Next project: a driverless pallet stacker, 300 a year. The buyer is a rental firm that sends trucks out to warehouses for a few months at a time. They get knocked about by people who'll never see them again and they move from site to site by lorry. So it has to take bumps, be liftable by crane, and open up quickly for repair between hires. It works indoors on level concrete, with joints standing up to 4 mm proud. People walk around it all day, so ISO 3691-4 applies.

It must carry 1,400 kg at a 600 mm load centre and lift it 1,600 mm. Pallets are 1,200 mm long and 800 or 1,000 wide, on three lengthwise runners with nothing across the floor between them, and we enter at the end. The tightest has openings 100 mm high, a middle runner 145 wide, and 600 between the outer runners. A full loaded lift should take under 20 seconds. Travel is at least 1.0 m/s loaded and 1.3 m/s empty. It has to run 10 hours on a charge, on 24 V like the rest of their fleet, doing eight full lifts and 800 m an hour with a load half the way. Count on 250,000 full lifts over its life.

Doors and aisles set the size. Without a load it can be 1.1 m wide and 1.9 m long at most, 2.25 m high on the move and 2.45 m with the forks right up. It has to turn within a 1.4 m radius. Keep it under 850 kg with the battery in, because of the tail lifts.

# The design

**Getting under the pallet**

The load decides the layout. 1,400 kg is 13.7 kN, and at 600 mm it puts 8.2 kN·m on the fork carriage. A counterbalanced truck has only 1.9 − 1.15 = 0.75 m of body behind 1,150 mm forks. With its front axle 0.1 m behind the fork face and its centre of mass 0.6 m behind that, it needs 1,400 × 0.7 / 0.6 = 1,630 kg, against 850 allowed. Legs outside the pallet also lose: 1,000 mm of pallet plus two 90 mm legs and 15 mm gaps is 1,210 mm, over the 1.1 m width.

So the legs go under the forks and roll in between the runners. The forks are 180 wide on 390 centres, 570 over both, with 210 between them. That leaves 15 mm at each outer runner and 32 mm at each side of the middle one. Lowered, their top is at 90 mm. The bogies pivot 670 mm ahead of the fork face, so the load's centre stays 70 mm inside the wheelbase.

Ninety millimetres must hold both leg and fork. The leg takes 20 to 70 mm above the floor. A fork bent from 5 mm sheet, 55 deep, would see about 500 MPa at its lower edges under its 4.1 kN·m, so it would yield. I use the room beside the leg: two 12 mm ribs per fork reach down to 20 mm at the root, 6 mm clear of the leg, and two 10 mm doublers lie under the top. That brings the root to about 60 MPa in the top and 130 MPa at the ribs' lower edges. All of it is butt-welded to a 50 mm thick low bar that arches over the legs.

Each leg is two 20 mm bars with 10 mm plates between them. With the truck's own share, a leg carries about 6.9 kN at its bogie, 630 mm ahead of its solid root: 4.4 kN·m, or 93 MPa. Two 80 mm rollers per bogie share this, about 350 kg each. With the load 100 mm off centre the worst roller takes some 520 kg, against a rating of 600.

**Lifting without blinding the scanner**

A single-stage mast could reach 1,600 mm, but its rails would always stand about 2.12 m high, in front of a navigation scanner that must itself fit under a 2.25 m door. Two stages are 1.39 m high when lowered, so the scanner on its gantry sees over them on the move. The price is that the mast reaches the scanner's head once the forks pass about 1.17 m, and part of the forward view goes.

Two rams push the inner mast 800 mm, and two leaf chains double that at the forks. One central ram would stand where the third safety scanner looks out over the legs, so the rams go outside the channels. With about 110 kg of carriage and 110 kg of inner mast they need 2 × 1,510 × 9.81 + 110 × 9.81 = 30.7 kN. Two 38 mm rams do that at 135 bar; the power pack is rated at 160. As a bare 38 mm rod, pinned over the 1,900 mm from foot to crown, each ram would buckle at 59 kN against its 15. Each chain carries 7.4 kN and breaks at 44.5.

The load moment reaches the carriage rollers as 13.7 × 670 / 328 = 28 kN, or 14 kN on each of two, against 48 kN static. The 120 mm deep channels, 15 mm thick, see about 64 MPa at the outer mast's foot, where the load's lever is 720 mm. Bronze pads on the rollers' ends take side thrust. Hose-burst valves sit in the cylinders, and the check valve holds the load.

**One driven wheel and two sprung helpers**

The leg rollers can't steer, so the truck must turn about their line. A differential pair at the rear would be dragged sideways, and one wheel that both drives and steers isn't. At a rolling resistance of 0.02, the laden 2,080 kg needs 408 N, or 47 N·m at the 230 mm wheel. The 4.8 N·m motor through 24:1 gives 106. Its 3,000 rpm is 1.5 m/s.

Turning the tyre on the spot takes about 0.6 × 6.7 kN × 25 mm = 100 N·m. The servo's 55 N·m through 96/22 teeth gives about 228, at 82 degrees a second. A separate encoder reads the ring gear through its own pinion, so a fault in the servo's drive shows. The steering has no brake; the servo holds the angle until a safety stop cuts its torque too. Only friction holds it then, so either the truck must be shown to keep its line while braking, or the servo needs a brake. The 10 N·m motor brake makes 2.1 kN at the floor, which stops the laden truck from 1.2 m/s in 0.7 m, or about 1.0 m with the scanners' delay.

One central wheel leaves the truck tippy, so a caster runs at each side. Rigid ones would lift the drive wheel off at every joint. Each of mine rides on two springs of about 84 N/mm that give way at 1.3 kN and allow 5 mm. Because the casters trail, the drive wheel drops off a 4 mm lip some 40 mm before they do, and a scanner can stop the truck just there. Springs of 220 N/mm would then hold about 6 kN, which is nearly the whole rear weight laden and all of it empty, and the drive wheel would have little grip or none. Mine are pressed 8 mm in fitting and 4 more by the lip, so the four hold 4 × 84 × 12 = 4.0 kN. That leaves the drive wheel 2.7 kN of its 6.7 laden, and 1.7 of 5.7 empty. At a friction of 0.4 it can pull with 1,080 N and 680, where rolling on takes 408 and 133.

The price comes with the forks raised. Once a leg lifts, a caster's springs resist with 15 kN·m per radian while the raised weight tips the truck with 38, so it leans one more degree onto the caster's stop at once. I estimate that this fall brings 3.5 J, and that overturning from there takes 5.8. Softer springs don't change the angle at which the truck overturns, since the caster is on its stop by then.

If the laden truck stops with its leg rollers against a lip, it needs about 3.3 kN to climb from rest and has 2.3 at most. The controller must then back it off for a run, a routine still to be written: at 0.3 m/s it carries 94 J, and lifting both bogies over takes 2 × 6.9 kN × 4 mm = 55 J.

**Plate, saw and weld**

At 300 a year I design for laser-cut and bent sheet, sawn bar and welding, with turned pins and hobbed gears. Nothing then needs a die or a casting pattern. Legs, mast, carriage and forks are mainly S355, and the housing's front wall, skirt and decks S235. Fits are finished after welding: pivot bores are reamed in line through each leg, and the caster sleeves in the chassis. The drive plate has its three seats milled in one set-up, which fixes the gear centres. Gearbox, motors, slewing bearing, cylinders, power pack, chains, battery, scanners and safety controller are bought.

Power cables keep mainly to the near side and signals to the far side. The motor's leads hang in a loop over the steering axis, and an energy chain feeds the carriage.

The chassis is welded in a jig and coated, then gets its bogies and casters. The drive unit is built on a bench and lowered onto two dowels. The carriage goes into the inner mast, and both into the outer one. Electrics, gantry, console and cover follow.

For the hire depot, the unscrewed cover stays on two hooks until it is lifted 7 mm. A rear hatch reaches the wheel nuts with the drive turned 90 degrees. The battery comes out to the rear once it is lifted over two screw heads. As the drive tyre wears, thinner shims go in over the casters. A 6 mm skirt, 5 mm rub rails and a 90 mm foam edge take the knocks.

**Against the brief**

- 1,400 kg at 600 mm, lifted 1,600 mm: met by the figures above.
- Pallets: the forks fit, with 10 mm of height and 15 mm of side clearance at the tightest. That the truck steers in that closely isn't shown; its error at the fork tips has to be worked out from the navigation scanner's accuracy, then tested.
- Full lift under 20 s: met; 7 l/min gives 103 mm/s at the forks, 15.5 s.
- Speed: met, 1.2 m/s loaded and 1.5 empty. Above 0.3 m/s the forks must be under 500 mm.
- 10 hours on 24 V: to be tested. I estimate 0.39 kW on that duty, and 4.3 kWh lasts 11 hours. That is a new battery run flat; aged to 80% it lasts under 9, so it needs more capacity, or the buyer must agree to replace it sooner.
- 250,000 lifts: to be tested. The ground weld toes at the fork roots are the weak spot; I estimate 140 MPa there and about a million lifts.
- Width 988 mm, length 1,706 mm over the foam edge: met.
- Height 2,032 mm on the move, 2,198 mm with forks up: met.
- Turning radius: met, 1.26 m to the scanner guards.
- Mass: met on paper. I carry 680 kg; the welded pieces may bring it nearer 745.
- 4 mm joints: met by the sums above, once the controller can take its run. The casters' 5 mm of travel covers them if the shims are changed before the drive tyre's radius has worn by 1 mm; until then the empty truck keeps 1.7 to 1.3 kN on its drive wheel behind a lip.
- Crane: met, by two eyes for 1 t shackles under a spreader; it hangs about 3 degrees off level.
- Bumps and quick repair: provided for as above, to be tested in use.
- ISO 3691-4: not met yet, as nothing stops the truck raising a lopsided load, and the steering's hold in a safety stop is open; the rest is to be tested. Three safety scanners, the edge and two stop buttons feed one safety controller. Fully raised, I estimate it overturns sideways at 5.7 degrees, against 3.4 in the platform test. With the load 100 mm off centre that falls to 3.7, and a leg lifts at 2.7. That is the price of a 390 mm track. So before release the truck must be made to detect a load that sits too far to one side and refuse to raise it; the limit has to be found on the tilting platform, and some loads will need restacking. How to weigh the two sides has to be worked out too: with the full load 100 mm off centre, one leg carries about 10 kN and the other 3.5. The model has nothing to detect a lopsided load yet.

design.py (build123d, millimetres) builds the pieces and their assembly, and ends with product, the parts list, where each made piece names the folder of its shop programs. Its other words: bodies: what moves as one, the first standing still; joins: how the copies of a body hold; joints: a tree, each at 0 in the pose drawn; stops: copies that meet at the end of a range; couples: gears, screws, belts and cables; rolls: how it runs on the floor; springs: their two ends; cables: drawn only; order: each copy with the way it comes from, and how far; show: about six seconds of the product at work; along: threaded on before the wire is fixed; carries: the load of its use; yearly: how many are made in a year; spec: the ratings, loads, sizes and flows of such a product; drives: what moves each axis; tools: tool points with their payload. Part 1 of 6:

FILE: design.py
"""Driverless pallet stacker, 1400 kg at 600 mm, 1600 mm lift.

x runs from the fork face to the rear, y from the centre plane, z from the floor.
Sizes of the inner mast and the carriage are given with the forks lowered.
"""
import math
from collections import namedtuple
from functools import cache

from build123d import *


# ---- Lift
STROKE = 800  # of the rams; the forks go twice as far
RISE = 90
PAYLOAD, LOAD_CENTRE = 1400, 600

# ---- Base and legs
BASE_LOW, BASE_TOP = 20, 70
BEAM_X, BEAM_W, BEAM_WALL, BEAM_R = 130, 140, 8, 10
BEAM_FRONT = BEAM_X - BEAM_W / 2
TRACK = 195  # centre plane to the middle of a leg and of its fork
LEG_INSIDE, LEG_BAR_T, LEG_PLATE_T = 94, 20, 10
LEG_HALF = LEG_INSIDE / 2 + LEG_BAR_T
BEAM_HALF, BEAM_END_Y = TRACK - LEG_HALF, TRACK + LEG_HALF  # the legs run through the beam to the bulkhead
LEG_END, LEG_TIP, LEG_WINDOW, LEG_NOSE_T = -780, -820, -568, 40
LEG_ROOT_X = -40  # from here to the bulkhead a leg is solid
GUSSET_T, GUSSET_IN, GUSSET_STEP = 15, 156, 16  # between an outer channel and its leg
BOGIE_X, BOGIE_ARM, BOGIE_ROCK, BOGIE_TAIL = -670, 55, 4, 115
ROLLER_D, ROLLER_W, ROLLER_CORE = 80, 70, 62
AXLE_D, LINK_T, LINK_R, LINK_GAP, SHIM_T, SPRING_PIN_D = 20, 10, 17, 1.5, 1.2, 4
B6204, B6206 = (20, 47, 14), (30, 62, 16)  # bore, outside, width
LINK_OUT = ROLLER_W / 2 + LINK_GAP + LINK_T
SPACER_D, SPACER_BORE, SPACER_L = 25, 21, ROLLER_W - 2 * B6204[2]
PIVOT_HEAD_D, PIVOT_HEAD_H, PIVOT_GRIP, PIVOT_L = 28, 2, 2 * LEG_HALF + 1, 2 * LEG_HALF + 4.5
CLIP_20, CLIP_30 = (19, 1.3, 1.2, 27), (28.6, 1.6, 1.5, 38)  # DIN 471: groove, its width, clip's thickness, outside
AXLE_SEAT_D, SHEAVE_PIN_D = AXLE_D - 0.01, B6206[0] - 0.01  # g6: the bearings' inner rings stand still
PIER_THREAD, COVER_THREAD, TIE_THREAD, TONGUE_THREAD, ARM_THREAD = 24, 14, 22, 11, 10  # depths
PIVOT_SET_L, SHEAVE_SET_L = 10, 16  # M6 set screws against a pin's turning, off its loaded side
RUN_FIT, PRESS_FIT, ROLLER_FIT = 0.05, 0.03, 0.02  # off a pin that turns or slides; off the seats of a 6206 and a 6204, whose outer rings turn

# ---- Housing
WALL_X, WALL_T, WALL_TOP = 200, 8, 1338  # bulkhead
INSIDE_X = WALL_X + WALL_T
BODY_HALF, REAR_X, CORNER = 410, 466, 76
SKIRT_T, SKIRT_R, SKIRT_TOP = 6, 8, 232
WALL_HALF = BODY_HALF - SKIRT_T
SLOT_X, SLOT_Y, SLOT_Z, SLOT_H = 300, 280, 198, 14  # slot round each corner of the skirt
COVER_T, COVER_R, COVER_TOP, COVER_STEP, COVER_STEP_Z = 2, 3, 1343, 6, 912
SLOPE_X, SLOPE = 258, 40
COVER_SCREW_X, COVER_SCREW_Z, COVER_FOOT_Z, TAB_T = 234, (1301, 1323), 262, 6
TAB_Y, TAB_Z = BODY_HALF - COVER_T - TAB_T, (COVER_SCREW_Z[0] - 14, COVER_SCREW_Z[1] + 14)
CONSOLE_T, CONSOLE_GAP, CONSOLE_LIP, CONSOLE_SCREW_Z = 2.5, 1, 25, 1322  # it lies inside the cover, which slides off alone
CONSOLE_Z = COVER_TOP - CONSOLE_T
ARM_Y, ARM_T, ARM_Z, ARM_END, ARM_SCREW = 310, 10, (1160, 1200), 453, 236  # arms under the console
HOOK_Z, HOOK_H, HOOK_NOSE, COVER_LIFT = 1110, 12, 6, 7  # the unscrewed cover stays on the arms' hooks until it is lifted
PULL_Y, PULL_Z, PULL_CUT, PULL_DEEP = 250, 980, (110, 36), 24  # recessed grips in the cover's rear
CATCH_T, CATCH_Z, CATCH_H, CATCH_REAR, CATCH_SCREW_Y = 2, 932, 24, 216, (372, 392)  # clips over the cover's front edges
LAND_Z, LAND_GAP = ((300, 360), (850, 905)), 0.3  # the bulkhead backs those edges here
CONSOLE_SCREW_Y = (-385, -90, 90, 385)
DISPLAY_AT, SPEAKER_AT, ANTENNA_AT = (160, 0), (170, 255), (229, 0)  # down the slope and across
STOP_AT, KEY_AT, RESET_AT = ((150, -150), (150, 150)), (195, -215), (135, -215)
DISPLAY_SCREWS, SPEAKER_SCREW = (130, 206), 40
BUTTON_HOLE = 22.3  # IEC 60947-5-1
HATCH_Z, HATCH_D, HATCH_T, HATCH_PITCH = 124, 110, 3, (132, 80)  # reaches the wheel nuts
BUMPER_Z, BUMPER_L, BUMPER_SCREW_Y, BUMPER_LEAD_Y = 41, 640, (-300, -100, 100, 300), 225
BUMPER_H, BUMPER_DEEP, BUMPER_END, BUMPER_FLAT = 34, 90, 46, 300  # it leads the scanner guards by 50 and the lamp housing by 28
CHARGE_Y, CHARGE_Z, CHARGE_PITCH, CHARGE_SCREW = -245, 135, 40, 48
EYE_X, EYE_Y, EYE_GUARD_R, EYE_TOP, EYE_SCREW = 452, 440, 54, 160, 22  # corner scanners
GUARD_T, GUARD_FRONT, GUARD_W, GUARD_RAIL_Z, GUARD_RAMP_X = 5, 212, 20, 120, 368
EYE_LEAD_Z, EYE_LEAD_RUN, EYE_RISER = 140, 35, (396, 367)  # height, along the corner, up through the deck
FORK_EYE_X, FORK_EYE_LEAD_Z, STAND_T, STAND_REAR, STAND_W = 100, 124, 5, 145, 64  # the third scanner looks over the legs and under the raised load
BOX_OUT, BOX_TOP, BOX_T, BOX_CAP_T, PLUG_D, PLUG_Z = 400, 195, 5, 6, 40, 155

# ---- Mast
MAST_X, MAST_W, MAST_FLANGE, MAST_WALL = 120, 120, 45, 15
OUTER_Y, OUTER_LOW, OUTER_TOP = 310, BASE_TOP + GUSSET_T, 1335
STAGE_STEP = 49  # from the outer web to the inner web, and on to the carriage cheek
INNER_Y, INNER_LOW, INNER_TOP = OUTER_Y - STAGE_STEP, 90, 1365
MAST_REAR = MAST_X + MAST_W / 2
INNER_ROLLER_Z, CARRIAGE_ROLLER_Z = (140, 480), (140, 468)
GUIDE_D, GUIDE_BORE, GUIDE_W = 89.2, 40, 24  # picked from 89.2, 89.6 and 90 to the gauged tracks, which are left bare and greased
STUB_HOLE, STUB_SPIGOT, STUB_COLLAR_D, STUB_COLLAR_H = 25, 12, 54, 3
GUIDE_SHIM_T = 1  # picked from 0 to 2, to leave 0.5 between pad and web at the narrowest place
GUIDE_SEAT = STUB_COLLAR_H + GUIDE_SHIM_T
PAD_D, PAD_T = 50, 5.5
WEB_SCREW_X, WEB_SCREW_Z = 30, (1195, 1280)  # they close the holes through which the tracks are greased
BRACKET_T, BRACKET_FRONT, BRACKET_H, BRACKET_Z = 10, 158, 195, (340, 1090)
SLING_X, SLING_AT, SLING_HOLE, SLING_R, SLING_T, SLING_ROOT = 170, (372, 1290), 25, 28, 12, 95  # lifting eyes, for 1 t shackles
TIE_T, TIE_H, TIE_Z = 15, 60, (1090, 1225)
ANCHOR_BAR_T, ANCHOR_SCREW_Y = 20, (-175, -120, -95, 95, 120, 175)
CROWN_T, CROWN_WAIST_X, INNER_TIE_T, HEAD_TIE_Z, LOW_TIE_Z = 25, 172, 12, (1320, INNER_TOP), (160, 220)
CHAIN_Y, SHEAVE_Z, CHAIN_R = 150, 1280, 50
SHEAVE_Y = (-CHAIN_Y, CHAIN_Y)
CHAIN_PITCH, CHAIN_PLATE, CHAIN_LEAF, CHAIN_PIN_D, END_LINKS = 12.7, 12, 2.05, 5.1, 6  # ISO 4347 LH0844
CHAIN_LINKS = 99  # an odd count, so that both ends are inner links, as the anchors' combs need
KEEPER_W, KEEPER_H = 40, 25
TRAIL_X, TRAIL_Y, TRAIL_R, TRAIL_LINKS, TRAIL_PITCH = 128, -93, 48, 54, 20  # the energy chain hangs in a loop between mast and carriage
TRAIL_ENDS = [(TRAIL_X, TRAIL_Y - s * TRAIL_R) for s in (-1, 1)]  # fixed, moving
TRAIL_W, TRAIL_H, TRAIL_END_L, TRAIL_FOOT, TRAIL_SCREW, TONGUE_W, TONGUE_SLOT = 22, 16, 30, 4, 17, 48, 10
SHEAVE_D, SHEAVE_TREAD, SHEAVE_W, SHEAVE_GROOVE, SHEAVE_RIB_D = 104, 90, 36, 22, 55
LUG_T, LUG_W, LUG_GAP, SHEAVE_SHIM_T = 12, 70, 41, 2
LUG_OUT = LUG_GAP / 2 + LUG_T
SHEAVE_PIN_HEAD_D, SHEAVE_PIN_HEAD_H, SHEAVE_PIN_GRIP, SHEAVE_PIN_L = 38, 4, 2 * LUG_OUT + 1, 2 * LUG_OUT + 6
RAM_Y, RAM_D, BARREL_D, BARREL_LOW, BARREL_TOP, GLAND_L = 345, 38, 55, 265, 1255, 105
FOOT_W, FOOT_T, FOOT_L, PORT_Z = 65, 30, 70, 295
STRAP_Z, STRAP_W, STRAP_T, STRAP_SCREW = 1068, 20, 2, 40
GROMMET_HOLE, HOSE_HOLE, GLAND_D, GLAND_PITCH, GLAND_H, CLINCH_HOLE = 16.5, 30, 16, 1.5, 25, 8.7
SENSOR_L, SENSOR_D, SENSOR_HOLE, THIN_NUT_H = 70, 12, 12.5, 6  # M12 x 1 barrel sensors
SAFE_HEIGHT, MAST_SWITCH_GAP = 500, 2.5  # with the forks' top below this, the mast switch sees the inner channel's rear flange
LIMIT_AT, WIRE_AT, WIRE_SCREWS = (174, 60), (85, 110), [(120, 64), (167, 112)]

# ---- Carriage and forks
FORK_L, FORK_W, FORK_H, FORK_T, FORK_R, FORK_TOP = 1150, 180, 55, 5, 10, 90
FORK_TAPER_X, FORK_FLANGE_END, FORK_TIP_H = -900, -1007, 42
FORK_WINDOW = (170, 84)  # the load rollers stand in it when the forks are down
RIB_T, RIB_END, RIB_ROOT_Z, RIB_PIVOT_Z = 12, -950, BASE_LOW, 52
DOUBLER_T, DOUBLER_W, DOUBLER_L, DOUBLER_TAPER = 10, 50, 420, 3  # two to a fork; the taper is in degrees
DOUBLER_OUT = FORK_W / 2 - FORK_T - FORK_R  # from the fork's middle
NOSE_X, NOSE_W, NOSE_H, NOSE_BEND, NOSE_SENSOR_Z = -1138, 76, 35, 68, 66
FRAME_D, LOW_BAR_H, TOP_BAR_Z, TOP_BAR_H, SHANK_T = 50, 60, 440, 20, 20
CARRIAGE_HALF, LOW_BAR_TOP = TRACK + FORK_W / 2, FORK_TOP + LOW_BAR_H
ARCH_GAP, EYE_BAY_HALF, EYE_BAY_TOP = 5, 60, 110  # the low bar straddles the legs, and the fork scanner looks through it
ARCH_TOP = BASE_TOP + ARCH_GAP
HEEL_OUT, HEEL_TOP, SHOULDER_Y, SHOULDER_Z = 45, 110, 180, 215  # the low bar's ends, which back the forks and carry the cheeks
SHOULDER_FOOT = SHOULDER_Y - (SHOULDER_Z - LOW_BAR_TOP)
LEAD_TUBE_H, LEAD_TUBE_W, LEAD_TUBE_WALL, LEAD_TUBE_L, LEAD_TUBE_X, LEAD_NOTCH = 6, 8, 1, 850, -15, 14
LEAD_TUBE_Y, LEAD_TUBE_Z = TRACK - DOUBLER_OUT + DOUBLER_W, FORK_TOP - FORK_T - LEAD_TUBE_H / 2  # at the fork's root
CHEEK_T, CHEEK_Y, CHEEK_REAR, CHEEK_LOW, CHEEK_TOP, CHEEK_TOE = 20, INNER_Y - STAGE_STEP, 160, OUTER_LOW + ARCH_GAP, 516, 10
CHEEK_IN = CHEEK_Y - CHEEK_T
FACE_T, YOKE_Z, YOKE_T, YOKE_REAR = 5, 230, 20, 98
FACE_X = FRAME_D - FACE_T
FLAP_T, FLAP_X, FLAP_TOP, FLAP_KNEE, FLAP_TOE, FLAP_BEND = 3, 2, 330, 230, 45, 27
FLAP_PIVOT, FLAP_SWING, FLAP_EAR_Y = (22, 300), 12, CHEEK_IN - 1
FLAP_SPRING_Z, FLAP_STOP_AT = 262, (-100, 322)
FLAP_SENSOR_AT, FLAP_SENSOR_GAP = (-60, 266), 10  # it switches with 20 or more of the toe's 39 still to go
JUNCTION_Z, JUNCTION_SCREW = 370, 62

# ---- Drive and steering
STEER_X, STEER_RANGE = 336, 95  # either way to the stops; the controller uses 90
WHEEL_D, WHEEL_W, WHEEL_PCD, WHEEL_DISC = 230, 70, 80, (-22, -10)
LAY_Y, HELICAL_RATIO, BEVEL_RATIO, GEARBOX_TOP = 65, 4, 6, 290
CASE_R, LOBE_R = 70, 59  # the gearbox's head, round the motor's axis and the lay shaft's
STOP_T, STOP_HALF, PIER_NOTCH = 10, 95, (76, 42)
MODULE, RING_TEETH, PINION_TEETH, BACKLASH = 2.5, 96, 22, 0.15
PINION_Y = -MODULE * (RING_TEETH + PINION_TEETH) / 2
RING_W, RING_H, RING_HUB_D, PINION_W, PINION_Z = 25, 45, 136, 27, 289
PINION_L, PINION_HUB_D, PINION_FILLET, PINION_WASHER_T = 43, 44, 1, 3
RING_FILLET = 2
Keyed = namedtuple("Keyed", "d w h length shaft hub")  # DIN 6885 A: the shaft, its key, and the depths of both keyways
MOTOR_KEY, PINION_KEY, KEYWAY_R = Keyed(20, 6, 6, 20, 3.5, 2.8), Keyed(25, 8, 7, 40, 4, 3.3), 0.5
SHAFT_D = MOTOR_KEY.d
SLEW_BORE, SLEW_D, SLEW_W, SLEW_PCI, SLEW_PCO, SLEW_HOLES, SLEW_SINK = 90, 210, 25, 112, 187, 12, 8.6
SLEW_Z = GEARBOX_TOP + RING_H
PLATE_T, PLATE_RECESS, PLATE_BORE, PLATE_X = 20, 3, 160, (210, 462)
PLATE_TOP = SLEW_Z + PLATE_RECESS
PLATE_Z = PLATE_TOP - PLATE_T
PIER_T, PIER_Y, PIER_SCREW_X, ZERO_Z = 20, 180, (228, 262, 398, 432), 258
DOWEL_X, DOWEL_D, DOWEL_L, DOWEL_DEEP, DOWEL_HOLE = 415, 8, 30, 16, 8.1  # ISO 2338
SLEW_SEAT_D, LEAD_IN = SLEW_D + 0.1, 0.8
SERVO_PILOT, SERVO_PITCH, SERVO_FLANGE_T, SERVO_RATIO = 60, 66, 10, 50
ANGLE_Y, ANGLE_KEY = -PINION_Y, Keyed(10, 3, 3, 18, 1.8, 1.4)  # the steering encoder has a pinion of its own, across the ring gear from the servo's
ANGLE_FLANGE, ANGLE_PITCH, ANGLE_PILOT, ANGLE_FLANGE_T = 63.5, 52.4, 31.75, 7  # 2.5 inch square encoder flange
ANGLE_D, ANGLE_H, ANGLE_THREAD = 58, 75, 12
ANGLE_PINION_Z, ANGLE_PINION_W, ANGLE_PINION_L, ANGLE_HUB_D, ANGLE_WASHER_T = 302, 12, 25, 22, 1
FLANGE_D, FLANGE_H, FLANGE_BOSS, FLANGE_SPIGOT, FLANGE_SINK_D, FLANGE_SINK = 180, 23, 3, 4, 14, 9
MOTOR_Z, MOTOR_L, MOTOR_D, MOTOR_PILOT, MOTOR_PCD, MOTOR_FLANGE_T = SLEW_Z + SLEW_W + FLANGE_H, 180, 150, 70, 165, 12
BRAKE_Z, BRAKE_L, BRAKE_PCD = MOTOR_Z + MOTOR_L, 48.4, 112
ENCODER_Z, ENCODER_SCREW, ENCODER_RING_D, ENCODER_RING_Z = BRAKE_Z + BRAKE_L, 33, 32, 8

# ---- Sprung casters
CASTER_X, CASTER_Y, CASTER_H, CASTER_D, CASTER_W, CASTER_TRAIL, CASTER_PITCH = 332, 296, 155, 125, 50, 38, (80, 105)
CARRIER_T, CASTER_SHIM_T, CASTER_PLATE, CASTER_PLATE_T, POST_OFFSET, DECK_T = 10, 3, (110, 135, 10), 5, 68, 10
CASTER_TRAVEL = 5  # up over a sill; on a flat floor the springs hold the posts down on their stop washers
DECK_Z = SKIRT_TOP - DECK_T
SLEEVE_D, SLEEVE_BORE, SLEEVE_L, SLEEVE_FLANGE_D, SLEEVE_FLANGE_H, BUSH_L = 35, 25, 60, 46, 5, 20  # for wrapped bushes, ISO 3547
SLEEVE_Z, CARRIER_Z = DECK_Z - SLEEVE_FLANGE_H, CASTER_H + CASTER_SHIM_T
POST_Z = CARRIER_Z + CARRIER_T
POST_D, POST_FOOT_D, POST_L, POST_FOOT_H = 22, 30, SLEEVE_Z + SLEEVE_L - POST_Z, SLEEVE_Z - CASTER_TRAVEL - POST_Z
POST_FILLET, POST_SCREW, STOP_WASHER_T = 2, 12, 3
BUSH_Z = (SLEEVE_Z + POST_FILLET + 0.5, SLEEVE_Z + SLEEVE_L - BUSH_L - 1)  # the lower bush stands back from the fillet on the post's shoulder
Coil = namedtuple("Coil", "wire outer coils free fitted")
CASTER_SPRING = Coil(6.5, 46, 3.5, 57, SLEEVE_Z - POST_Z)  # a pair gives way at 1.35 kN and has 2.2 at the stop; its 15 kN m/rad of roll are under the raised load's m g h of 38, so the truck leans onto the stop once a leg lifts
FLAP_SPRING = Coil(1.6, 15, 9, 59, FACE_X - FLAP_X - FLAP_T)  # 58 N holds the flap out with over three times its weight's moment

# ---- Power pack, battery and electrics
PACK_X, PACK_Y, PACK_Z, PACK_BOLT_Y = 300, 305, 555, (250, 340)
SHELF_Z, SHELF_T, SHELF_REAR, SHELF_SCREW_Z = 730, 4, 426, 768
BATTERY_X, BATTERY_Y, BATTERY_SIZE = 324, -90, (200, 510, 335)
BATTERY_Z, BATTERY_PITCH = SHELF_Z + SHELF_T, (150, 536)
BATTERY_STOPS, BATTERY_LIFT, BATTERY_EYE_Y = [(432, -80), (432, 80)], 8, 180  # unscrewed, it stays on the shelf until it is lifted over two screw heads
SHELF_SCREW_Y = [BATTERY_Y + 125 * k for k in range(-2, 3)]
SHELF_EAR_W, SHELF_EAR_SCREW_Z, SHELF_MARGIN, SHELF_CORNER = 44, 880, 18, 8  # each end of the shelf hangs by a gusset from an ear of its flange
CLEAT_X, CLEAT_Y, CLEAT_Z, CLEAT_T = [254 + 25 * k for k in range(5)], -125, 700, 8  # five glands hold the loop of cables to the steered motor
PANEL_T = 6
PANEL_X = INSIDE_X + PANEL_T
POWER_PANEL, CONTROL_PANEL = (-400, -198, 325, 715), (-146, 146, 1080, 1306)  # y from, to; z from, to
Unit = namedtuple("Unit", "y z w h depth pitch")  # middle, size and screw pitch of a unit on a panel
TRACTION_CONTROLLER = Unit(-325, 495, 140, 180, 70, (120, 164))
STEERING_DRIVER = Unit(-223, 495, 40, 170, 95, (0, 156))
CONTACTOR = Unit(-345, 650, 90, 70, 60, (76, 0))
FUSE_HOLDER = Unit(-235, 650, 40, 110, 35, (0, 96))
BRANCH_FUSES = Unit(-305, 365, 124, 60, 45, (110, 0))
SAFETY_CONTROLLER = Unit(305, 1000, 150, 110, 100, (136, 90))
NAVIGATOR = Unit(0, 1259, 240, 90, 48, (226, 60))
CONVERTER = Unit(-97, 1145, 60, 110, 32, (0, 98))
BOARD = Unit(35, 1133, 190, 100, 1.6, (180, 90))
BOARD_GAP, BOARD_HOLE = 10, 3.2
GLAND_Z = 1198  # the carriage's cable leaves the housing here
RISER_AT, RISER_SHARE, CHARGE_RISER_X = (228, 210), 2.6, 430  # leads from the caster bays come up here
PLUG_PITCH, PLUG_ROW = 21, 38  # the board's sockets
UPPER_PLUGS = ["lamps", "beacon", None, None, None, None, "carriage", "limit"]
LOWER_PLUGS = ["supply", None, "drives", "navigator", "height", "zero", "safety", "pack"]

# ---- Gantry and head
GANTRY_X, GANTRY_Y, GANTRY_TUBE, GANTRY_LOW, GANTRY_TOP = 247, 200, (70, 40, 3, 5), 1165, 1718
GANTRY_FOOT_T, GANTRY_FOOT_W, GANTRY_SCREW_Y, GANTRY_SCREW_Z = 4, 98, 36, (1182, 1300)
GANTRY_VENTS, GANTRY_VENT_D = ((-6, 1668), (8, 1650)), 5
HEAD_T, HEAD_X, HEAD_HALF, HEAD_HOLE_D = 6, (178, 528), 100, 25
HEAD_Z = GANTRY_TOP + HEAD_T
NAV_X, NAV_Z, NAV_D, NAV_W, NAV_TOP = 281, 1797, 106, 116, 2032
NAV_BACK, NAV_SCREW_Y, NAV_SCREW_Z = NAV_X - NAV_D / 2, 32, (1835, 1910)
LEVEL_Z, LEVEL_T, LEVEL_X, LEVEL_Y, LEVEL_STUD_L = 1764, 6, (207, 343), 62, 60
NAV_BRACKET_T, NAV_FOOT_X, NAV_FOOT_Y, NAV_HOLE_X = 5, (252, 318), 36, 258
SHIELD_T, SHIELD_R, SHIELD_FOOT, SHIELD_TOP, SHIELD_LEAN = 4, 8, 104, 1938, 5
SHIELD_HALF, SHIELD_NECK, SHIELD_SCREW = 85, 52, (85, 28)
LAMP_X, LAMP_Z, LAMP_HOLE, LAMP_CHEEK_T, LAMP_HOOD_T = 461, 1786, 56.5, 3, 2
LAMP_OUTLINE = [(392, HEAD_Z), (432, 1853), (502, 1853), (HEAD_X[1], 1785), (HEAD_X[1], HEAD_Z)]
LAMP_SCREW_X, LAMP_SCREW_Z, LAMP_RAIL = (422, 512), 1739, (110, 10, 25)
LAMP_SLOT_L, LAMP_VENT = 14, (14, 3)
LAMP_VENTS = [(497 + 2 * k, 1832 - 6 * k) for k in range(3)]
BEACON_X = 346

# ---- The load
PALLET_X, PALLET_SIZE, PALLET_DECK = -670, (1200, 1000, 170), 50
BROWN_CARTON, WHITE_CARTON = (340, 460, 352), (298, 460, 345)
TAPE_W, TAPE_T, TAPE_DOWN, TAPE_UP = 48, 0.3, 70, 55
STAPLE, STAPLE_IN, STAPLE_LOW, STAPLE_PITCH, STAPLE_PAIR, STAPLE_ROWS = (18, 2), 18, 35, 90, 10, 4  # in slanted pairs, along a white carton's lap

CLEAR = {3: 3.4, 4: 4.5, 5: 5.5, 6: 6.6, 8: 9, 10: 11, 12: 13.5, 16: 17.5}  # ISO 273
PITCH = {3: 0.5, 4: 0.7, 5: 0.8, 6: 1, 8: 1.25, 10: 1.5, 12: 1.75, 16: 2}
SIDES = (-1, 1)
UP, DOWN, REARWARD, FORWARD = (0, 0, 1), (0, 0, -1), (1, 0, 0), (-1, 0, 0)
CUT = Mode.SUBTRACT


# ---- Features


def sin(degrees):
    return math.sin(math.radians(degrees))


def cos(degrees):
    return math.cos(math.radians(degrees))


def tan(degrees):
    return math.tan(math.radians(degrees))


def circle_of(diameter, count, start=0, centre=(0, 0)):
    return [(centre[0] + diameter / 2 * cos(start + 360 * k / count), centre[1] + diameter / 2 * sin(start + 360 * k / count)) for k in range(count)]


def corners_of(pitch, centre=(0, 0)):
    """The corners of a rectangle; two points where one pitch is 0."""
    return sorted({(centre[0] + a * pitch[0] / 2, centre[1] + b * pitch[1] / 2) for a in SIDES for b in SIDES})


def span(u0, u1, v0, v1, radius=0, mode=Mode.ADD):
    """A rectangle between its edges."""
    with Locations(((u0 + u1) / 2, (v0 + v1) / 2)):
        if radius:
            RectangleRounded(abs(u1 - u0), abs(v1 - v0), radius, mode=mode)
        else:
            Rectangle(abs(u1 - u0), abs(v1 - v0), mode=mode)


def outline(*points, mode=Mode.ADD):
    """A polygon, in either sense; a point's third number rounds that corner."""
    flat = [p[:2] for p in points]
    area = sum(a[0] * b[1] - b[0] * a[1] for a, b in zip(flat, flat[1:] + flat[:1]))
    with BuildSketch() as shape:
        Polygon(*(flat if area > 0 else flat[::-1]), align=None)
        for u, v, radius in (p for p in points if len(p) == 3):
            fillet(shape.vertices().sort_by_distance((u, v, 0))[0], radius)
    add(shape.sketch, mode=mode)


def mirrored(*points):
    """Half an outline and its image across v = 0."""
    return [*points, *[(p[0], -p[1], *p[2:]) for p in reversed(points)]]


def holes(diameter, points):
    with Locations(*points):
        Circle(diameter / 2, mode=CUT)


def block(x0, x1, y0, y1, z0, z1, radius=0, about=Axis.Z, mode=Mode.ADD):
    shape = Solid.make_box(x1 - x0, y1 - y0, z1 - z0, Plane((x0, y0, z0)))
    add(shape.fillet(radius, shape.edges().filter_by(about)) if radius else shape, mode=mode)


def rod(diameter, start, end, mode=Mode.ADD):
    way = Vector(end) - Vector(start)
    add(Solid.make_cylinder(diameter / 2, way.length, Plane(start, z_dir=way)), mode=mode)


def disc(diameter, z0, z1, at=(0, 0), mode=Mode.ADD):
    rod(diameter, (*at, z0), (*at, z1), mode)


def hexagon(flats, z0, z1, mode=Mode.ADD):
    face = Face(Wire.make_polygon([(x, y, z0) for x, y in circle_of(flats / cos(30), 6)]))
    add(Solid.extrude(face, (0, 0, z1 - z0)), mode=mode)


def turned(*profile, at=Plane.XY, mode=Mode.ADD):
    """A solid of revolution from (diameter, z) points."""
    face = Face(Wire.make_polygon([(d / 2, 0, z) for d, z in profile]))
    add(at * Solid.revolve(face, 360, Axis.Z), mode=mode)


def blind_thread(size, at, way, depth):
    """A tapped hole over its core hole, which runs three pitches deeper."""
    core, deep = round(size - PITCH[size] + 0.01, 1), depth + 3 * PITCH[size]
    turned((0, 0), (size, 0), (size, depth), (core, depth), (core, deep), (0, deep + core / 2 / tan(59)), at=Plane(at, z_dir=way), mode=CUT)


def gear_outline(teeth):
    """Involute teeth at 20 degrees, one of them on +x."""
    pitch = MODULE * teeth / 2
    base, tip, root = pitch * cos(20), pitch + MODULE, pitch - 1.25 * MODULE
    involute = lambda r: math.sqrt((r / base) ** 2 - 1) - math.acos(base / r)
    half = lambda r: (math.pi * MODULE / 2 - BACKLASH) / (2 * pitch) + involute(pitch) - involute(max(r, base))
    polar = lambda r, a: Vector(r * math.cos(a), r * math.sin(a))
    start, step, edges = max(base, root), 2 * math.pi / teeth, []
    radii = [start + (tip - start) * f for f in (0, 0.1, 0.3, 0.6, 1)]
    for a in (k * step for k in range(teeth)):
        for s in SIDES:
            edges.append(Edge.make_spline([polar(r, a + s * half(r)) for r in radii]))
            if root < base:
                edges.append(Edge.make_line(polar(root, a + s * half(base)), polar(base, a + s * half(base))))
        edges.append(Edge.make_three_point_arc(polar(tip, a - half(tip)), polar(tip, a), polar(tip, a + half(tip))))
        edges.append(Edge.make_three_point_arc(polar(root, a + half(root)), polar(root, a + step / 2), polar(root, a + step - half(root))))
    return Face(Wire.combine(edges)[0])


# ---- Sheet metal

Sheet = namedtuple("Sheet", "blank t base bends")
Bend = namedtuple("Bend", "start end angle radius")  # its line is the middle of the allowance; a positive angle folds up
Strip = namedtuple("Strip", "begins ends lines")


def k_factor(radius, t):
    return 0.38 if radius <= t else 0.43 if radius <= 3 * t else 0.5


def allowance(angle, radius, t):
    return math.radians(abs(angle)) * (radius + k_factor(radius, t) * t)


def developed(legs, angles, t, radius, base, origin):
    """Lays out legs that are measured on the underside, between sharp corners; leg number base begins at origin."""
    begins, lines = [0], []
    for leg, angle in zip(legs, angles):
        setback = (radius + t * (angle > 0)) * tan(abs(angle) / 2)
        lines.append(begins[-1] + leg - setback + allowance(angle, radius, t) / 2)
        begins.append(lines[-1] + allowance(angle, radius, t) / 2 - setback)
    shift = origin - begins[base]
    return Strip([b + shift for b in begins], [b + shift + leg for b, leg in zip(begins, legs)], [line + shift for line in lines])


def across(strip, angles, radius, v0, v1):
    return [Bend((line, v0), (line, v1), angle, radius) for line, angle in zip(strip.lines, angles)]


def folded(sheet):
    """The blank, bent on its lines from the outermost inward."""
    flat, frames, leaves = Solid.extrude(sheet.blank.face(), (0, 0, sheet.t)), [], []
    for bend in sheet.bends:
        a, b = Vector(bend.start), Vector(bend.end)
        if (b - a).cross(Vector(sheet.base) - a).Z > 0:
            a, b = b, a
        frames.append((Plane(a, x_dir=b - a, z_dir=UP), (b - a).length, bend))
    for frame, length, bend in sorted(frames, key=lambda f: f[0].to_local_coords(Vector(sheet.base)).Y):
        width = allowance(bend.angle, bend.radius, sheet.t)
        beyond = lambda y: frame * Solid.make_box(length + 2, 2000, 3 * sheet.t, Plane((-1, y, -sheet.t)))
        axis = Axis(frame.from_local_coords((0, -width / 2, sheet.t + bend.radius if bend.angle > 0 else -bend.radius)), frame.x_dir * math.copysign(1, bend.angle))
        swung = lambda solid: solid.translate(frame.y_dir * -width).rotate(axis, abs(bend.angle))
        roots = [f for f in flat.intersect(beyond(-width / 2)).faces() if all(abs(frame.to_local_coords(Vector(v)).Y + width / 2) < 1e-4 for v in f.vertices())]
        leaves = [(root, swung(solid) if beyond(0).is_inside(root) else solid) for root, solid in leaves]
        leaves += [(frame.from_local_coords((length / 2, 0, 0)), solid) for solid in [*map(swung, flat.intersect(beyond(width / 2)).solids()),
            *(Solid.revolve(f, abs(bend.angle), axis) for f in roots)]]
        flat = Compound(flat.cut(beyond(-width / 2)).solids())
    return flat.fuse(*(solid for _, solid in leaves), tol=1e-5).clean().solid()


# ---- Chassis


def beam_section():
    h = BASE_TOP - BASE_LOW
    with BuildSketch(Plane.XZ) as section:
        RectangleRounded(BEAM_W, h, BEAM_R)
        RectangleRounded(BEAM_W - 2 * BEAM_WALL, h - 2 * BEAM_WALL, BEAM_R - BEAM_WALL, mode=CUT)
    return section.sketch


def make_base_beam():
    """Between the legs."""
    top = (BASE_TOP - BASE_LOW) / 2
    with BuildPart() as beam:
        extrude(beam_section(), BEAM_HALF, both=True)
        for x, y in WIRE_SCREWS:  # for the height encoder
            disc(6, top - BEAM_WALL, top, (x - BEAM_X, y), CUT)
    return beam.part


def make_beam_end():
    """Outside a leg, under the mast."""
    with BuildPart() as end:
        extrude(beam_section(), (WALL_HALF - BEAM_END_Y) / 2, both=True)
    return end.part


def make_beam_cap():
    with BuildPart() as cap:
        with BuildSketch():
            span(BEAM_FRONT, WALL_X, BASE_LOW, BASE_TOP)
            holes(6, [(WALL_X - 20, BASE_LOW + 15)])  # vent
        extrude(amount=SKIRT_T)
    return cap.part


def make_leg_bar():
    with BuildPart() as bar:
        with BuildSketch():
            outline((WALL_X, BASE_LOW), (WALL_X, BASE_TOP), (LEG_END, BASE_TOP), (LEG_END, BASE_TOP - LEG_NOSE_T), (LEG_END + 40, BASE_LOW, 100))
            holes(AXLE_D, [(BOGIE_X, ROLLER_D / 2)])
        extrude(amount=LEG_BAR_T)
        rod(6, (BOGIE_X, ROLLER_D / 2, LEG_BAR_T / 2), (BOGIE_X, BASE_LOW, LEG_BAR_T / 2), CUT)  # set screw
    return bar.part


def make_leg_plate():
    with BuildPart() as plate:
        with BuildSketch():
            span(LEG_WINDOW, LEG_ROOT_X, -LEG_INSIDE / 2, LEG_INSIDE / 2)
        extrude(amount=LEG_PLATE_T)
    return plate.part


def make_leg_root():
    """Fills a leg under the mast, and spreads the mast's moment from the outer bar over the leg's whole width"""
    with BuildPart() as root:
        with BuildSketch():
            span(LEG_ROOT_X, WALL_X, -LEG_INSIDE / 2, LEG_INSIDE / 2)
        extrude(amount=BASE_TOP - BASE_LOW)
    return root.part


def make_mast_gusset():
    """An outer channel stands on it, and it reaches in over the leg; its front steps back from the carriage's cheek"""
    front, step = BEAM_FRONT + GUSSET_STEP, CHEEK_Y + 8
    with BuildPart() as gusset:
        with BuildSketch():
            outline((front, GUSSET_IN, 15), (WALL_X, GUSSET_IN), (WALL_X, OUTER_Y), (BEAM_FRONT, OUTER_Y), (BEAM_FRONT, step + GUSSET_STEP, 15), (front, step, 15))
        extrude(amount=GUSSET_T)
    return gusset.part


def make_leg_nose():
    with BuildPart() as nose:
        with BuildSketch():
            outline(*mirrored((LEG_END, LEG_HALF), (LEG_END - 15, LEG_HALF, 20), (LEG_TIP, LEG_HALF - 30, 25)))
        extrude(amount=LEG_NOSE_T)
    return nose.part


def panel_screws(panel):
    y0, y1, z0, z1 = panel
    return corners_of((y1 - y0 - 20, z1 - z0 - 20), ((y0 + y1) / 2, (z0 + z1) / 2))


GANTRY_SCREWS = [(s * GANTRY_Y + k * GANTRY_SCREW_Y, z) for s in SIDES for k in SIDES for z in GANTRY_SCREW_Z]
CATCH_SCREWS = [(s * y, CATCH_Z) for s in SIDES for y in CATCH_SCREW_Y]
MAST_SWITCH_AT = (INNER_Y - MAST_FLANGE / 2, INNER_LOW + (SAFE_HEIGHT - FORK_TOP) / 2)
WIRE_LEAD_AT = (RISER_AT[1], 110)


def unit_screws(*units):
    return [at for unit in units for at in corners_of(unit.pitch, (unit.y, unit.z))]


def make_bulkhead():
    """The housing's front wall, seen from the rear."""
    with BuildPart() as wall:
        with BuildSketch():
            span(-WALL_HALF, WALL_HALF, BASE_LOW, WALL_TOP)
            for s in SIDES:  # lands for the cover's tabs
                span(s * TAB_Y, s * BODY_HALF, TAB_Z[0], WALL_TOP, mode=CUT)
            for low, high in LAND_Z:
                span(COVER_T + LAND_GAP - BODY_HALF, BODY_HALF - COVER_T - LAND_GAP, low, high)
            holes(HOSE_HOLE, [(s * RAM_Y, PORT_Z) for s in SIDES])
            holes(GROMMET_HOLE, [WIRE_LEAD_AT, (LIMIT_AT[1], GLAND_Z)])
            holes(GLAND_D, [(0, GLAND_Z)])
            holes(SENSOR_D, [MAST_SWITCH_AT])
            holes(CLEAR[10], [(y, PACK_Z) for y in PACK_BOLT_Y])
            holes(8, GANTRY_SCREWS + SHELF_SCREWS)
            holes(6, panel_screws(POWER_PANEL) + panel_screws(CONTROL_PANEL) + [(y, CONSOLE_SCREW_Z) for y in CONSOLE_SCREW_Y] + CATCH_SCREWS)
            holes(5, unit_screws(SAFETY_CONTROLLER))
        extrude(amount=WALL_T)
    return wall.part


def make_pier():
    """Upright plate beside the drive wheel, which carries the drive plate"""
    inner, notch, floor = REAR_X - SKIRT_T, PIER_NOTCH[0] / 2, PLATE_Z - PIER_NOTCH[1]
    with BuildPart() as pier:
        with BuildSketch():
            outline((INSIDE_X, BASE_LOW), (inner, BASE_LOW), (inner, SKIRT_TOP + 8), (REAR_X - COVER_T, SKIRT_TOP + 14), (REAR_X - COVER_T, PLATE_Z),
                    (STEER_X + notch, PLATE_Z), (STEER_X + notch, floor, 10), (STEER_X - notch, floor, 10), (STEER_X - notch, PLATE_Z), (INSIDE_X, PLATE_Z))
            span(INSIDE_X + 45, inner - 45, BASE_TOP, DECK_Z - 25, 25, CUT)
        extrude(amount=PIER_T)
        disc(SENSOR_D, 0, PIER_T, (STEER_X, ZERO_Z), CUT)
        for x in PIER_SCREW_X:
            blind_thread(10, (x, PLATE_Z, PIER_T / 2), (0, -1, 0), PIER_THREAD)
        blind_thread(6, (REAR_X - COVER_T, COVER_FOOT_Z, PIER_T / 2), FORWARD, COVER_THREAD)
        turned((0, 0), (DOWEL_D, 0), (DOWEL_D, DOWEL_DEEP + 3), (0, DOWEL_DEEP + 3 + DOWEL_D / 2 / tan(59)), at=Plane((DOWEL_X, PLATE_Z, PIER_T / 2), z_dir=(0, -1, 0)), mode=CUT)
    return pier.part


def make_steering_stop():
    """The gearbox's head meets its horns at full lock, and it keeps the tyre's spray off the gears' mesh"""
    lean, back = STEER_RANGE - 90, PIER_T / 2 - PIER_Y
    middle = -LOBE_R / cos(lean) - 2 * LAY_Y * sin(lean)  # where the two horns' edges would cross
    horn = middle + STOP_HALF * tan(lean)
    with BuildPart() as stop:
        with BuildSketch():
            outline((-STOP_HALF, back), (STOP_HALF, back), (STOP_HALF, horn, 10), (0, middle), (-STOP_HALF, horn, 10))
            Circle(CASE_R + 6, mode=CUT)
        extrude(amount=STOP_T)
    return stop.part


def flat_scanner_stand():
    """Holds the fork scanner upside down over the base beam; its roof stays flat"""
    t, half = STAND_T, STAND_W / 2
    front = FORK_EYE_X - half
    strip = developed([STAND_REAR - t - front, EYE_TOP - BASE_TOP], [-90], t, t, 0, front)
    with BuildSketch() as blank:
        outline(*mirrored((front, half, 10), (strip.ends[1], half)))
        holes(CLEAR[5], corners_of((0, 2 * EYE_SCREW), (FORK_EYE_X, 0)))
        holes(GROMMET_HOLE, [(strip.begins[1] + EYE_TOP - FORK_EYE_LEAD_Z, 0)])
    return Sheet(blank.sketch, t, (FORK_EYE_X, 0), across(strip, [-90], t, -half, half))


def make_scanner_stand():
    with BuildPart() as stand:
        add(folded(flat_scanner_stand()))
    return stand.part


DECK_LEADS = [RISER_AT, EYE_RISER] + [(CHARGE_RISER_X, -CHARGE_Y + s * CHARGE_PITCH / 2) for s in SIDES]  # for leads


def make_caster_deck():
    rear, cut = REAR_X - SKIRT_T, CORNER - SKIRT_T * (2 - math.sqrt(2))
    with BuildPart() as deck:
        with BuildSketch():
            outline((INSIDE_X, PIER_Y + PIER_T / 2), (rear, PIER_Y + PIER_T / 2), (rear, WALL_HALF - cut, SKIRT_R + 4), (rear - cut, WALL_HALF, SKIRT_R + 4), (INSIDE_X, WALL_HALF))
            holes(SLEEVE_D + 0.4, [(CASTER_X + s * POST_OFFSET, CASTER_Y) for s in SIDES])
            holes(GROMMET_HOLE, DECK_LEADS)
        extrude(amount=DECK_T)
    return deck.part


def housing_strip(t, radius):
    """Side, corner, rear, corner and side of the housing, with the middle of the rear at 0."""
    side, corner, rear = REAR_X - CORNER - WALL_X, CORNER * math.sqrt(2), 2 * (BODY_HALF - CORNER)
    return developed([side, corner, rear, corner, side], [45] * 4, t, radius, 2, -rear / 2)


def flat_skirt():
    strip = housing_strip(SKIRT_T, SKIRT_R)
    end, web = strip.ends[4], (strip.lines[2] + strip.lines[3]) / 2
    with BuildSketch() as blank:
        span(-end, end, BASE_LOW, SKIRT_TOP)
        for s in SIDES:
            for u0, u1 in ((SLOT_Y, web - SKIRT_T), (web + SKIRT_T, end - SLOT_X + WALL_X)):  # a web stays between the corner's two bends
                span(s * u0, s * u1, SLOT_Z - SLOT_H / 2, SLOT_Z + SLOT_H / 2, SLOT_H / 2 - 1, CUT)
            holes(GROMMET_HOLE, [(s * (strip.ends[3] - EYE_LEAD_RUN), EYE_LEAD_Z)])  # scanner's lead
        holes(HATCH_D, [(0, HATCH_Z)])
        holes(16, [(-CHARGE_Y + s * CHARGE_PITCH / 2, CHARGE_Z) for s in SIDES])
        holes(10, [(-BUMPER_LEAD_Y, BUMPER_Z)])
    return Sheet(blank.sketch, SKIRT_T, (0, SKIRT_TOP - 10), across(strip, [45] * 4, SKIRT_R, BASE_LOW, SKIRT_TOP))


SKIRT_SCREWS = {"hatch": corners_of(HATCH_PITCH, (0, HATCH_Z)), "bumper": [(y, BUMPER_Z) for y in BUMPER_SCREW_Y],
    "charge": [(CHARGE_Y + s * CHARGE_SCREW, CHARGE_Z) for s in SIDES]}


def make_skirt():
    with BuildPart() as skirt:
        add(folded(flat_skirt()))
        for y, z in sum(SKIRT_SCREWS.values(), []):
            disc(6, 0, SKIRT_T, (-y, z), CUT)
    return skirt.part


def make_hatch():
    with BuildPart() as hatch:
        with BuildSketch():
            RectangleRounded(HATCH_PITCH[0] + 24, HATCH_D + 12, 10)
            holes(CLEAR[6], corners_of(HATCH_PITCH))
        extrude(amount=HATCH_T)
    return hatch.part


def make_lower_guard():
    """Rub rail along the skirt, which swells under the corner scanner."""
    r = EYE_GUARD_R
    with BuildPart() as guard:
        with BuildSketch():
            outline((GUARD_FRONT, BODY_HALF), (REAR_X - CORNER, BODY_HALF, SKIRT_R + SKIRT_T), (REAR_X, BODY_HALF - CORNER), (EYE_X + r, EYE_Y - 45, 40), (EYE_X + r, EYE_Y + r, r),
                    (EYE_X - 28, EYE_Y + r, 45), (GUARD_RAMP_X, BODY_HALF + GUARD_W, 30), (GUARD_FRONT, BODY_HALF + GUARD_W, 12))
        extrude(amount=GUARD_T)
    return guard.part


EYE_SCREWS = [(EYE_X + s * EYE_SCREW * cos(45), EYE_Y - s * EYE_SCREW * sin(45)) for s in SIDES]


def flat_upper_guard(side):
    """Rub rail that steps up over the corner scanner and carries it."""
    climb, r = EYE_TOP - GUARD_RAIL_Z, EYE_GUARD_R
    roof = GUARD_RAMP_X + climb
    strip = developed([GUARD_RAMP_X - GUARD_FRONT, climb * math.sqrt(2), 100], [45, -45], GUARD_T, GUARD_T, 0, GUARD_FRONT)
    shift, neck = strip.begins[2] - roof, roof + 5
    rail = [(neck + shift, BODY_HALF + GUARD_W), (GUARD_FRONT, BODY_HALF + GUARD_W, 12), (GUARD_FRONT, BODY_HALF), (neck + shift, BODY_HALF)]
    lobe = [(neck, BODY_HALF + REAR_X - CORNER - neck), (REAR_X, BODY_HALF - CORNER), (EYE_X + r, EYE_Y - 45, 40), (EYE_X + r, EYE_Y + r, r), (neck, EYE_Y + r, 35)]
    with BuildSketch() as blank:
        outline(*[(p[0], side * p[1], *p[2:]) for p in rail + [(p[0] + shift, *p[1:]) for p in lobe]])
        holes(CLEAR[5], [(x + shift, side * y) for x, y in EYE_SCREWS])
    return Sheet(blank.sketch, GUARD_T, (GUARD_FRONT + 50, side * (BODY_HALF + GUARD_W / 2)), across(strip, [45, -45], GUARD_T, side * (BODY_HALF - 90), side * (EYE_Y + r)))


def make_near_upper_guard():
    with BuildPart() as guard:
        add(folded(flat_upper_guard(-1)))
    return guard.part


def make_far_upper_guard():
    with BuildPart() as guard:
        add(mirror(folded(flat_upper_guard(-1)), Plane.XZ, mode=Mode.PRIVATE))
    return guard.part


def flat_side_box():
    """Braces the foot of the outer channel on the base beam."""
    depth, top = BOX_OUT - OUTER_Y, BOX_TOP - BOX_CAP_T
    strip = developed([depth, MAST_W, depth], [90, 90], BOX_T, BOX_T, 1, -MAST_W / 2)
    with BuildSketch() as blank:
        span(strip.begins[0], strip.ends[2], BASE_TOP, top)
        holes(PLUG_D, [(0, PLUG_Z)])  # vents the box in welding and stoving, and is plugged after
    return Sheet(blank.sketch, BOX_T, (0, BASE_TOP + 20), across(strip, [90, 90], BOX_T, BASE_TOP, top))


def make_side_box():
    with BuildPart() as box:
        add(folded(flat_side_box()))
    return box.part


def make_box_cap():
    with BuildPart() as cap:
        with BuildSketch():
            outline((-MAST_W / 2, OUTER_Y), (MAST_W / 2, OUTER_Y), (MAST_W / 2, BOX_OUT, 2 * BOX_T), (-MAST_W / 2, BOX_OUT, 2 * BOX_T))
        extrude(amount=BOX_CAP_T)
    return cap.part


def make_cover_tab():
    with BuildPart() as tab:
        with BuildSketch():
            (low, high), rear = TAB_Z, COVER_SCREW_X + 14
            outline((WALL_X, low), (rear, low, 5), (rear, high, 5), (WALL_X, high))
            holes(6, [(COVER_SCREW_X, z) for z in COVER_SCREW_Z])
        extrude(amount=TAB_T)
    return tab.part


ARM_SCREW_AT = (SLOPE_X + ARM_SCREW * cos(SLOPE), CONSOLE_Z - ARM_SCREW * sin(SLOPE), ARM_T / 2)
INTO_ARM = (-sin(SLOPE), -cos(SLOPE), 0)


def make_console_arm():
    """Carries the console's lower edge, where the stop buttons are struck, and ends in a hook for the cover"""
    (low, high), neck, nose = ARM_Z, HOOK_Z + HOOK_H, REAR_X + 1
    with BuildPart() as arm:
        with BuildSketch():
            outline((INSIDE_X, low), (ARM_END - 25, low, 5), (ARM_END - 25, HOOK_Z, 10), (nose + 8, HOOK_Z, 5), (nose + 8, neck + HOOK_NOSE, 3), (nose, neck + HOOK_NOSE, 3), (nose, neck),
                (ARM_END, neck, 3), (ARM_END, CONSOLE_Z - (ARM_END - SLOPE_X) * tan(SLOPE)), (SLOPE_X + (CONSOLE_Z - high) / tan(SLOPE), high), (INSIDE_X, high))
        extrude(amount=ARM_T)
        blind_thread(5, ARM_SCREW_AT, INTO_ARM, ARM_THREAD)
    return arm.part

# ---- Bogies


def make_bogie_link():
    """Its tail ends the rocking between the leg's plates"""
    swing, low, high = round(BOGIE_TAIL * sin(BOGIE_ROCK)), BASE_LOW + LEG_PLATE_T - ROLLER_D / 2, BASE_TOP - LEG_PLATE_T - ROLLER_D / 2
    with BuildPart() as link:
        with BuildSketch():
            outline((-BOGIE_ARM, -LINK_R), (BOGIE_ARM + 15, -LINK_R, 15), (BOGIE_ARM + 33, low + swing, 10), (BOGIE_TAIL, low + swing), (BOGIE_TAIL, high - swing),
                (BOGIE_ARM + 33, high - swing, 10), (BOGIE_ARM + 15, LINK_R, 15), (-BOGIE_ARM, LINK_R))
            with Locations((-BOGIE_ARM, 0)):
                Circle(LINK_R)
            holes(AXLE_D, [(x, 0) for x in (-BOGIE_ARM, 0, BOGIE_ARM)])
        extrude(amount=LINK_T)
        for s in SIDES:
            rod(SPRING_PIN_D, (s * BOGIE_ARM, -LINK_R, LINK_T / 2), (s * BOGIE_ARM, LINK_R, LINK_T / 2), CUT)
    return link.part


def make_roller_axle():
    d, end = AXLE_SEAT_D, LINK_OUT
    with BuildPart() as axle:
        turned((0, -end), (d - 1, -end), (d, 0.5 - end), (d, end - 0.5), (d - 1, end), (0, end))
        for s in SIDES:
            rod(SPRING_PIN_D, (0, -d, s * (end - LINK_T / 2)), (0, d, s * (end - LINK_T / 2)), CUT)
    return axle.part


def make_roller_spacer():
    """Between the inner rings of a load roller"""
    with BuildPart() as spacer:
        disc(SPACER_D, 0, SPACER_L)
        disc(SPACER_BORE, 0, SPACER_L, mode=CUT)
    return spacer.part


def headed_pin(d, grip, length, head_d, head_h, clip):
    """From under its head, with a DIN 471 groove behind the grip."""
    turned((0, -head_h), (head_d - 1, -head_h), (head_d, 0.5 - head_h), (head_d, 0), (d, 0), (d, grip), (clip[0], grip), (clip[0], grip + clip[1]), (d, grip + clip[1]),
        (d, length - 1), (d - 2, length), (0, length))


GREASE_THREAD, GREASE_DEPTH, GREASE_Z = 8, 33, [LEG_HALF + s * (LINK_OUT - LINK_T / 2) for s in SIDES]


def make_bogie_pivot():
    with BuildPart() as pin:
        headed_pin(AXLE_D - RUN_FIT, PIVOT_GRIP, PIVOT_L, PIVOT_HEAD_D, PIVOT_HEAD_H, CLIP_20)
        for z, way in ((-PIVOT_HEAD_H, UP), (PIVOT_L, DOWN)):  # grease ways to the links
            turned((0, 0), (6, 0), (6, GREASE_THREAD), (5, GREASE_THREAD), (5, GREASE_DEPTH), (0, GREASE_DEPTH + 1.5), at=Plane((0, 0, z), z_dir=way), mode=CUT)
        for z in GREASE_Z:
            rod(3, (0, 0, z), (AXLE_D, 0, z), CUT)
    return pin.part


# ---- Caster suspension


def make_caster_carrier():
    ear = CASTER_SPRING.outer / 2 + 1
    half, (w, h, r) = POST_OFFSET + ear, CASTER_PLATE
    with BuildPart() as carrier:
        with BuildSketch():
            outline(*mirrored((-half, ear, 12), (-w / 2, h / 2, r), (w / 2, h / 2, r), (half, ear, 12)))
            holes(10, corners_of(CASTER_PITCH))
            holes(CLEAR[POST_SCREW], [(s * POST_OFFSET, 0) for s in SIDES])
        extrude(amount=CARRIER_T)
    return carrier.part


def make_caster_shim():
    """Sets the caster just down on a flat floor; a thinner one goes in as the drive tyre wears."""
    with BuildPart() as shim:
        with BuildSketch():
            RectangleRounded(*CASTER_PLATE)
            holes(CLEAR[10], corners_of(CASTER_PITCH))
        extrude(amount=CASTER_SHIM_T)
    return shim.part


POST_THREAD = 20


def make_caster_post():
    d = POST_D - RUN_FIT
    with BuildPart() as post:
        turned((0, 0), (POST_FOOT_D - 1, 0), (POST_FOOT_D, 0.5), (POST_FOOT_D, POST_FOOT_H), (d, POST_FOOT_H), (d, POST_L - 1), (d - 2, POST_L), (0, POST_L))
        fillet(post.edges().filter_by(GeomType.CIRCLE).filter_by_position(Axis.Z, POST_FOOT_H - 1, POST_FOOT_H + 1).sort_by(SortBy.RADIUS)[0], POST_FILLET)
        blind_thread(POST_SCREW, (0, 0, 0), UP, POST_THREAD)
        blind_thread(8, (0, 0, POST_L), DOWN, POST_THREAD)
    return post.part


def make_caster_sleeve():
    with BuildPart() as sleeve:
        turned((SLEEVE_BORE + 1, 0), (SLEEVE_FLANGE_D - 1, 0), (SLEEVE_FLANGE_D, 0.5), (SLEEVE_FLANGE_D, SLEEVE_FLANGE_H), (SLEEVE_D, SLEEVE_FLANGE_H),
            (SLEEVE_D, SLEEVE_L - 1), (SLEEVE_D - 2, SLEEVE_L),
               (SLEEVE_BORE + 1, SLEEVE_L), (SLEEVE_BORE, SLEEVE_L - 0.5), (SLEEVE_BORE, 0.5))
    return sleeve.part


def make_spring(coil):
    with BuildPart() as spring:
        disc(coil.outer, 0, coil.fitted)
        disc(coil.outer - 2 * coil.wire, 0, coil.fitted, mode=CUT)
    return spring.part


def make_caster_spring():
    return make_spring(CASTER_SPRING)


# ---- Mast


def mast_section():
    with BuildSketch() as section:
        span(-MAST_W / 2, MAST_W / 2, 0, MAST_FLANGE)
        span(MAST_WALL - MAST_W / 2, MAST_W / 2 - MAST_WALL, MAST_WALL, MAST_FLANGE, mode=CUT)
    return section.sketch


def make_outer_channel():
    with BuildPart() as channel:
        extrude(mast_section(), OUTER_TOP - OUTER_LOW)
        for s in SIDES:
            rod(6, (s * STRAP_SCREW, 0, STRAP_Z - OUTER_LOW), (s * STRAP_SCREW, MAST_WALL, STRAP_Z - OUTER_LOW), CUT)
        for z in WEB_SCREW_Z:
            rod(8, (-WEB_SCREW_X, 0, z - OUTER_LOW), (-WEB_SCREW_X, MAST_WALL, z - OUTER_LOW), CUT)
    return channel.part


def make_inner_channel():
    with BuildPart() as channel:
        extrude(mast_section(), INNER_TOP - INNER_LOW)
        for z in INNER_ROLLER_Z:
            rod(STUB_HOLE, (0, 0, z - INNER_LOW), (0, MAST_WALL, z - INNER_LOW), CUT)
    return channel.part


def make_mast_bracket():
    """Joins an outer channel to the ties and the bulkhead."""
    with BuildPart() as bracket:
        with BuildSketch():
            outline((BRACKET_FRONT, 0, 10), (WALL_X, 0), (WALL_X, BRACKET_H), (BRACKET_FRONT, BRACKET_H, 10))
        extrude(amount=BRACKET_T)
    return bracket.part


def make_lifting_eye():
    """On an upper mast bracket. The truck hangs from the pair under a spreader, 750 over its centre of mass and 3 degrees off level"""
    (y, z), r = SLING_AT, SLING_R
    root, top = OUTER_Y + BRACKET_T, BRACKET_Z[1] + BRACKET_H
    with BuildPart() as eye:
        with BuildSketch():
            outline((root, top - SLING_ROOT), (y + r, z - r, r), (y + r, z + r, r), (y - r / 2, z + r, r), (root, top))
            holes(SLING_HOLE, [SLING_AT])
        extrude(amount=SLING_T)
    return eye.part


def make_mast_tie():
    with BuildPart() as tie:
        block(-TIE_T / 2, TIE_T / 2, -OUTER_Y, OUTER_Y, -TIE_H / 2, TIE_H / 2)
    return tie.part


def make_anchor_tie():
    with BuildPart() as tie:
        add(make_mast_tie())
        for y in ANCHOR_SCREW_Y:
            blind_thread(8, (0, y, -TIE_H / 2), UP, TIE_THREAD)
    return tie.part


def trail_screws(end):
    return corners_of((0, 2 * TRAIL_SCREW), end)


def tongue(end, root):
    """Reaches from x = root over an end of the energy chain; the cable is laid into its slot from the tip."""
    (x, y), way = end, math.copysign(1, end[0] - root)
    tip = x + way * (TRAIL_W / 2 + 2)
    span(root, tip, y - TONGUE_W / 2, y + TONGUE_W / 2)
    span(x - way * TONGUE_SLOT / 2, tip + way * TONGUE_SLOT, y - TONGUE_SLOT / 2, y + TONGUE_SLOT / 2, 4, CUT)


def make_anchor_bar():
    """Holds the fixed ends of the chains and of the energy chain under the lower tie"""
    front = MAST_X + CHAIN_R - 24
    with BuildPart() as bar:
        with BuildSketch():
            outline(*mirrored((WALL_X, CHAIN_Y + 38), (front, CHAIN_Y + 38, 12)))
            tongue(TRAIL_ENDS[0], front)
        extrude(amount=ANCHOR_BAR_T)
        for d, points in ((CLEAR[16], [(MAST_X + CHAIN_R, s * CHAIN_Y) for s in SIDES]), (CLEAR[8], [(WALL_X - TIE_T / 2, y) for y in ANCHOR_SCREW_Y]), (SENSOR_D, [LIMIT_AT])):
            for at in points:
                disc(d, 0, ANCHOR_BAR_T, at, CUT)
        for at in trail_screws(TRAIL_ENDS[0]):
            blind_thread(4, (*at, 0), UP, TONGUE_THREAD)
    return bar.part


def make_cylinder_foot():
    with BuildPart() as foot:
        block(-FOOT_W / 2, FOOT_W / 2, 0, FOOT_L, -FOOT_T / 2, FOOT_T / 2)
        disc(CLEAR[12], -FOOT_T / 2, FOOT_T / 2, (0, RAM_Y - OUTER_Y), CUT)
    return foot.part


def flat_cylinder_strap():
    """A hoop round the barrel with two feet; the first foot stays flat."""
    t, hoop, end = STRAP_T, BARREL_D / 2 + 0.25, STRAP_SCREW + 14
    knee, bow, straight = allowance(90, t, t), allowance(180, hoop, t), RAM_Y - OUTER_Y - 2 * t
    first = -(hoop + 2 * t)
    last = first + 2 * knee + 2 * straight + bow
    with BuildSketch() as blank:
        span(-end, last + end + first, -STRAP_W / 2, STRAP_W / 2, 4)
        holes(CLEAR[6], [(-STRAP_SCREW, 0), (last + STRAP_SCREW + first, 0)])
    lines = ((first + knee / 2, 90, t), (last - knee / 2, 90, t), ((first + last) / 2, -180, hoop))
    return Sheet(blank.sketch, t, (4 - end, 0), [Bend((u, -STRAP_W / 2), (u, STRAP_W / 2), angle, r) for u, angle, r in lines])


def make_cylinder_strap():
    with BuildPart() as strap:
        add(folded(flat_cylinder_strap()))
    return strap.part
